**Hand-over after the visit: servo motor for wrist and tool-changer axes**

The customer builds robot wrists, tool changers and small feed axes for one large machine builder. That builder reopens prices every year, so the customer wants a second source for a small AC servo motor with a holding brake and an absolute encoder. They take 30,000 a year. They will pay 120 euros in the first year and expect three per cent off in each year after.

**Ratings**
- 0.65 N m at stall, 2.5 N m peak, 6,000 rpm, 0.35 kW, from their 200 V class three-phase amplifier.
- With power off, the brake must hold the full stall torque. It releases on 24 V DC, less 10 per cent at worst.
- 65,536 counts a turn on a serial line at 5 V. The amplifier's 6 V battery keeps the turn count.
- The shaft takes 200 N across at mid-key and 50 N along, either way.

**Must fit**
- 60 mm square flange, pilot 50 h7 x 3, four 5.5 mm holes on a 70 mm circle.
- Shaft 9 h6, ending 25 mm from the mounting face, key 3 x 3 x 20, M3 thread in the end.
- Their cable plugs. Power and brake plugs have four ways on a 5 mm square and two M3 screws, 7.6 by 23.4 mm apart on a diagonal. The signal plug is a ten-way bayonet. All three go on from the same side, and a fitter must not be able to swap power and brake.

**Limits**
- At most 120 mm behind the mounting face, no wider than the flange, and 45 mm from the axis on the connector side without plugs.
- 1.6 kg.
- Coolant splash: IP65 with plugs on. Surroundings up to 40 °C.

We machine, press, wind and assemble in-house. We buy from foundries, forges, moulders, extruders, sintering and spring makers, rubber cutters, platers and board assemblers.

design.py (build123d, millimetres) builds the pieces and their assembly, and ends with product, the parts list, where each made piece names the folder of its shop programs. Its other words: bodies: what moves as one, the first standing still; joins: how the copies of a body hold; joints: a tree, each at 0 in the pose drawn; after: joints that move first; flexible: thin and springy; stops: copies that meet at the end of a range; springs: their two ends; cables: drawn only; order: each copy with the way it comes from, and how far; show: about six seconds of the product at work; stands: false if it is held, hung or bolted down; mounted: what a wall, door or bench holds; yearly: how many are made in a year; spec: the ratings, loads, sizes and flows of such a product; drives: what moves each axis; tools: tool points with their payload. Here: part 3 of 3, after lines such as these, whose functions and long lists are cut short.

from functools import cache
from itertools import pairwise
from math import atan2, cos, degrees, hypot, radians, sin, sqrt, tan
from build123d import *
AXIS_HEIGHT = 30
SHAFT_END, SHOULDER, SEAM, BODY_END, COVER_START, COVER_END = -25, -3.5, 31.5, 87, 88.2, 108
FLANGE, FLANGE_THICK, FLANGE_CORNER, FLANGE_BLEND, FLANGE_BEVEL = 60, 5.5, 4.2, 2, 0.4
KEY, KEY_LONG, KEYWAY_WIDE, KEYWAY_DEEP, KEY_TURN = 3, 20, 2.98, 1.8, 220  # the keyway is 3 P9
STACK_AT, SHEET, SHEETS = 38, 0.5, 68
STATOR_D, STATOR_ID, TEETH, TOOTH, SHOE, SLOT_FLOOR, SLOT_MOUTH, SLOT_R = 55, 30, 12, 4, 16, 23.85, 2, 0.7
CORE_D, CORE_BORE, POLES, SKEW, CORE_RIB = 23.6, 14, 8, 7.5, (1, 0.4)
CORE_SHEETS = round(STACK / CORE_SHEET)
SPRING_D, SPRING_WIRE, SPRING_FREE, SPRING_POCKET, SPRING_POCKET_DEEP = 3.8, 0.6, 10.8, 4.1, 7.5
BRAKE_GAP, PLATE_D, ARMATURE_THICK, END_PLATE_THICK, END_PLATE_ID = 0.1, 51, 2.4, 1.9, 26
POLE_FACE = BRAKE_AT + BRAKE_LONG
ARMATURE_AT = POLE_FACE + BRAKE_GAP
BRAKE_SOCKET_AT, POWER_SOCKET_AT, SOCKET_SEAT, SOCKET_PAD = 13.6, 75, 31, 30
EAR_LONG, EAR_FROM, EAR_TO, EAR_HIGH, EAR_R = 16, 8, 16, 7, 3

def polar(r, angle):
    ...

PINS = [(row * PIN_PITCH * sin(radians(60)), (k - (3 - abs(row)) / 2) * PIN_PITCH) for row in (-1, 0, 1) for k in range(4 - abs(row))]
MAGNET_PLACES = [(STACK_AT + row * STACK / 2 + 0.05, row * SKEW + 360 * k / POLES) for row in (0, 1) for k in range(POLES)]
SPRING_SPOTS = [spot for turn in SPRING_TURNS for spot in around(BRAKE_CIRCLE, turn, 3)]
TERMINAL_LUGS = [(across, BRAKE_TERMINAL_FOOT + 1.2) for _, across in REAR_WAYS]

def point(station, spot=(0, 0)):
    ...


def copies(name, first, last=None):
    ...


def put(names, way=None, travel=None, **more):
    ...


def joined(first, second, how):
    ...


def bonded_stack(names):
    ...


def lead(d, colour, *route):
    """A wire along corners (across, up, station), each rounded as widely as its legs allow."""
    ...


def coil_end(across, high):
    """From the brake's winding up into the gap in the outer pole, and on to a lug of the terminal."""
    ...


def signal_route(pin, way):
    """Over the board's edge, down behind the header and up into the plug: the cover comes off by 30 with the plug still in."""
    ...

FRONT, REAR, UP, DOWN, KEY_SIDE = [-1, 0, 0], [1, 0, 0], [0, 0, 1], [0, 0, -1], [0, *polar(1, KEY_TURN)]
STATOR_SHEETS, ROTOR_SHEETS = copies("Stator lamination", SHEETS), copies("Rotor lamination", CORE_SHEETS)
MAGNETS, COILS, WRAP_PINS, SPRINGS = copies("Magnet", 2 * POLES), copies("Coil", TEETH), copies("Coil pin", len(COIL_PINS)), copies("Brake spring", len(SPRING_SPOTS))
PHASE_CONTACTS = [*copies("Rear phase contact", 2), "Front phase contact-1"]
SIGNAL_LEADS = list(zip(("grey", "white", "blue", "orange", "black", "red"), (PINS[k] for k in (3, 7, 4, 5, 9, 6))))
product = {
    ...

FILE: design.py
    "joins": [
        *bonded_stack(STATOR_SHEETS), *joined(STATOR_SHEETS, "Stator housing-1", "press"),  # shrunk in, with the housing at 160 C
        *joined([STATOR_SHEETS[0], STATOR_SHEETS[-1], *copies("End insulator", 2), "Connection board-1"], "Potting-1", "glue"),
        *joined(COILS, "End insulator-2", "tie"), *joined(WRAP_PINS, "End insulator-2", "press"), *[[COILS[k // 2], pin, "solder"] for k, pin in enumerate(WRAP_PINS)],
        *joined([*WRAP_PINS, "Phase terminal-1"], "Connection board-1", "solder"),
        ["Stator pin-1", "Stator housing-1", "press"], ["Brake pin-1", "Front housing-1", "press"], ["Front bearing outer-1", "Front housing-1", "glue"],
        *bonded_stack(ROTOR_SHEETS), *joined(ROTOR_SHEETS, "Shaft-1", "press"),
        *joined(MAGNETS[:POLES], ROTOR_SHEETS[CORE_SHEETS // 4], "glue"), *joined(MAGNETS[POLES:], ROTOR_SHEETS[-CORE_SHEETS // 4], "glue"),
        *joined(MAGNETS, "Magnet band-1", "glue"),
        *joined(["Key-1", "Brake hub-1", "Front bearing inner-1", "Rear bearing inner-1"], "Shaft-1", "press"), ["Circlip-1", "Shaft-1", "snap"],
        ["Lip seal-1", "Front housing-1", "press"], ["Label-1", "Stator housing-1", "glue"],
        ["Brake coil-1", "Brake bobbin-1", "tie"], *joined(["Brake bobbin-1", "Brake terminal-1"], "Brake body-1", "glue"), *joined(copies("Lining", 2), "Disc core-1", "glue"),
        ["Code disc-1", "Encoder hub-1", "glue"], ["Mask-1", "Sensor-1", "glue"], ["Lamp-1", "Encoder base-1", "glue"],
        *joined(["Lamp-1", "Sensor-1", "Header-1"], "Encoder board-1", "solder"), ["Plug-1", "Header-1", "press"],  # the plug latches
        *joined(copies("Signal pin", len(PINS)), "Receptacle-1", "overmould"), *joined(copies("Contact", 2), "Brake socket-1", "overmould"),
        *joined([*PHASE_CONTACTS, "Earth contact-1", "Earth strap-1"], "Power block-1", "overmould"),
        ["Earth contact-1", "Earth strap-1", "weld"],  # a projection weld under its head
        *joined([*copies("Insert", 2), "Brake plug seal-1"], "Brake socket-1", "press"),  # the inserts go in hot
        ["Power plug seal-1", "Power block-1", "press"],
    ],
    "joints": [
        {"name": "shaft", "type": "hinge", "on": "frame", "moves": "rotor", "at": point(0), "axis": REAR, "after": {"brake": BRAKE_GAP}},
        {"name": "brake", "type": "slide", "on": "frame", "moves": "armature", "at": point(ARMATURE_AT), "axis": FRONT, "range": [0, BRAKE_GAP]},
    ],
    "stops": [{"joint": "brake", "at": 0, "between": ["Armature-1", "Lining-1"]}, {"joint": "brake", "at": BRAKE_GAP, "between": ["Armature-1", "Brake body-1"]}],
    "springs": [{"copy": name, "from": ["frame", point(POLE_FACE - SPRING_POCKET_DEEP, spot)], "to": ["armature", point(ARMATURE_AT, spot)]}
                for name, spot in zip(SPRINGS, SPRING_SPOTS)],
    # 145 turns a phase on 0.185 mWb a tooth, warm: 0.22 N m an ampere, 3 A at stall, 12.5 A at the peak; 80 V between the lines at 6000 rpm.
    "drives": [{"joint": "shaft", "by": [STATOR_SHEETS[SHEETS // 4], "Magnet-1"], "rated": 0.65, "peak": 2.5, "speed": 36000, "brake": True}],
    "tools": [{"on": "Shaft-1", "at": point(SHAFT_END + KEY_LONG / 2), "payload_kg": 20}],  # the 200 N that the shaft may carry across
    # Rails; the amplifier, with its fuses, overload cut-out and stop circuit, stands in a cabinet of its own.
    #   Motor: amplifier, three phases of the 200 V class, 3 A (12.5 A peak) > the power socket's three cranked contacts > phase terminal > connection board >
    #     24 pins > 12 coils in star. The amplifier's model of the winding's heat and the encoder's temperature sensor stop an overload.
    #   Earth: the power socket's fourth, longer contact > strap > its own screw on a bare boss of the stator housing.
    #   Brake: the cabinet's relay, 24 V DC 0.37 A > the brake socket's two contacts > brake terminal > the coil's two ends. A stop cuts the phases and this relay,
    #     and the springs brake.
    #   Encoder: amplifier, 5 V 0.1 A, and its 6 V battery, 0.1 mA > receptacle > six leads (5 V, 0 V, 6 V, RD, /RD, shield) > keyed plug > encoder board > lamp and sensor.
    "cables": [
        *[lead(0.4, "yellow", *coil_end(*lug)) for lug in TERMINAL_LUGS],
        *[lead(0.7, colour, *signal_route(pin, way)) for way, (colour, pin) in enumerate(SIGNAL_LEADS)],
    ],
    "order": [
        put("Front housing-1"),
        put("Brake pin-1", REAR, 35),
        put(["Front bearing inner-1", "Front bearing outer-1"], REAR, 35),
        put("Bearing keeper-1", REAR, 30),
        {"group": "wound bobbin", "steps": [put("Brake bobbin-1"), put("Brake coil-1", in_place="wound")]},
        {"group": "friction disc", "steps": [put("Disc core-1"), put("Lining-1", FRONT, 5), put("Lining-2", REAR, 5)]},
        # A toothed mandrel centres the friction disc while the brake is screwed shut.
        {"group": "brake", "steps": [
            put("Brake body-1"), put("@wound bobbin", REAR, 15), put("Brake terminal-1", REAR, 15), put(SPRINGS, REAR, 15), put(copies("Guide sleeve", 3), REAR, 10),
            put("Armature-1", REAR, 15), put("@friction disc", REAR, 10), put("End plate-1", REAR, 10), put(copies("Sleeve screw", 3), REAR, 20)]},
        put("@brake", REAR, 30),
        put(copies("Brake screw", 3), REAR, 35),
        put("Brake gasket-1", UP, 10),
        # The contacts of all three connectors stand in the mould, and the plastic comes over them.
        {"group": "brake connector", "steps": [put(copies("Contact", 2)), put("Brake socket-1", UP, 15), put(copies("Insert", 2), UP, 10), put("Brake plug seal-1", UP, 10)]},
        put("@brake connector", UP, 15),
        put(copies("Socket screw", 2), UP, 15),
        {"group": "rotor core", "steps": [put(ROTOR_SHEETS[0]), *[put(name, REAR, 5) for name in ROTOR_SHEETS[1:]]]},
        {"group": "rotor", "steps": [
            put("Shaft-1"), put("Brake hub-1", REAR, 75), put("@rotor core", REAR, 60),
            *[put(name, [0, *polar(1, turn)], 10) for name, (_, turn) in zip(MAGNETS, MAGNET_PLACES)],
            put("Magnet band-1", in_place="wound"), put(["Rear bearing inner-1", "Rear bearing outer-1"], REAR, 25)]},
        # The brake is released through its socket, so that the disc finds the hub's teeth; a tube through the seal's bore backs the bearing's inner ring.
        put("@rotor", REAR, 65),
        put("Circlip-1", FRONT, 35),
        put("Housing O-ring-1", REAR, 70),
        {"group": "wired board", "steps": [put("Connection board-1"), put("Phase terminal-1", REAR, 5)]},
        {"group": "pinned insulator", "steps": [put("End insulator-2"), put(WRAP_PINS, REAR, 10)]},
        {"group": "stator", "steps": [
            put(STATOR_SHEETS[0]), *[put(name, REAR, 5) for name in STATOR_SHEETS[1:]], put(copies("Slot liner", TEETH), REAR, 40),
            put("End insulator-1", FRONT, 10), put("@pinned insulator", REAR, 10), put(COILS, in_place="wound"), put("@wired board", REAR, 10),
            put("Potting-1", in_place="poured")]},
        {"group": "body", "steps": [put("Stator housing-1"), put("Stator pin-1", UP, 10), put("@stator", FRONT, 55), put("Wave washer-1", FRONT, 60)]},
        put("@body", REAR, 70),
        put(copies("Housing screw", 4), FRONT, 45),
        put("Lip seal-1", FRONT, 35),
        put("Power gasket-1", UP, 10),
        {"group": "earth", "steps": [put("Earth strap-1"), put("Earth contact-1", DOWN, 10)]},
        {"group": "power connector", "steps": [put([*PHASE_CONTACTS, "@earth"]), put("Power block-1", UP, 15)]},
        put("@power connector", UP, 20),
        put("Lock washer-1", UP, 10),
        put("Earth screw-1", UP, 15),
        put("Power frame-1", UP, 10),
        put(copies("Socket stud", 2), UP, 15),
        put("Power plug seal-1", UP, 10),
        put("Encoder base-1", REAR, 15),
        put(copies("Base screw", 2), REAR, 15),
        put("Lamp-1", REAR, 15),
        {"group": "code wheel", "steps": [put("Encoder hub-1"), put("Code disc-1", REAR, 5)]},
        put("@code wheel", REAR, 15),
        {"group": "read head", "steps": [put("Encoder board-1"), put("Sensor-1", FRONT, 5), put("Mask-1", FRONT, 5), put("Header-1", REAR, 5)]},
        put("@read head", REAR, 10),
        put(copies("Board screw", 3), REAR, 15),
        # The wheel is set to its gap and locked, and the board aligned by its signals; the angle to the magnets is then measured and stored in the encoder.
        put("Hub screw-1", KEY_SIDE, 30),
        put("Cover gasket-1", REAR, 20),
        {"group": "signal connector", "steps": [put(copies("Signal pin", len(PINS))), put("Receptacle-1", UP, 15)]},
        {"group": "wired cover", "steps": [
            put("Encoder cover-1"), put("Receptacle O-ring-1", UP, 12), put("@signal connector", UP, 15), put(copies("Receptacle screw", 4), UP, 15)]},
        put("Plug-1", DOWN, 10),
        put("@wired cover", REAR, 20),
        put(copies("Cover screw", 4), REAR, 30),
        put("Key-1", KEY_SIDE, 45),
        put("Label-1", [0, 1, 0], 10),
    ],
    "show": [{"move": {"brake": BRAKE_GAP}, "seconds": 0.4}, {"move": {"shaft": 90}, "seconds": 0.6}, {"move": {"shaft": 180}, "seconds": 0.6},
             {"move": {"shaft": 1080}, "seconds": 2.2}, {"move": {"shaft": 0}, "seconds": 2}, {"move": {"brake": 0}, "seconds": 0.4}],
    "stands": False,
    "mounted": ["Front housing-1"],
    "spec": {"size": [COVER_END - SHAFT_END, FLANGE, AXIS_HEIGHT + SOCKET_SEAT + EAR_HIGH], "grams": 1400, "volts": 200, "watts": 350,
             "ip": 65,  # with its three plugs on
             "mates": [["Front housing-1", "PCD 70"], ["Shaft-1", "M3"]],
             "loads": [{"on": "Shaft-1", "newtons": 200, "way": DOWN, "at": point(SHAFT_END + KEY_LONG / 2)},
                       {"on": "Shaft-1", "newtons": 50, "way": REAR, "at": point(SHAFT_END)}, {"joint": "shaft", "newton_metres": 2.5}]},
}
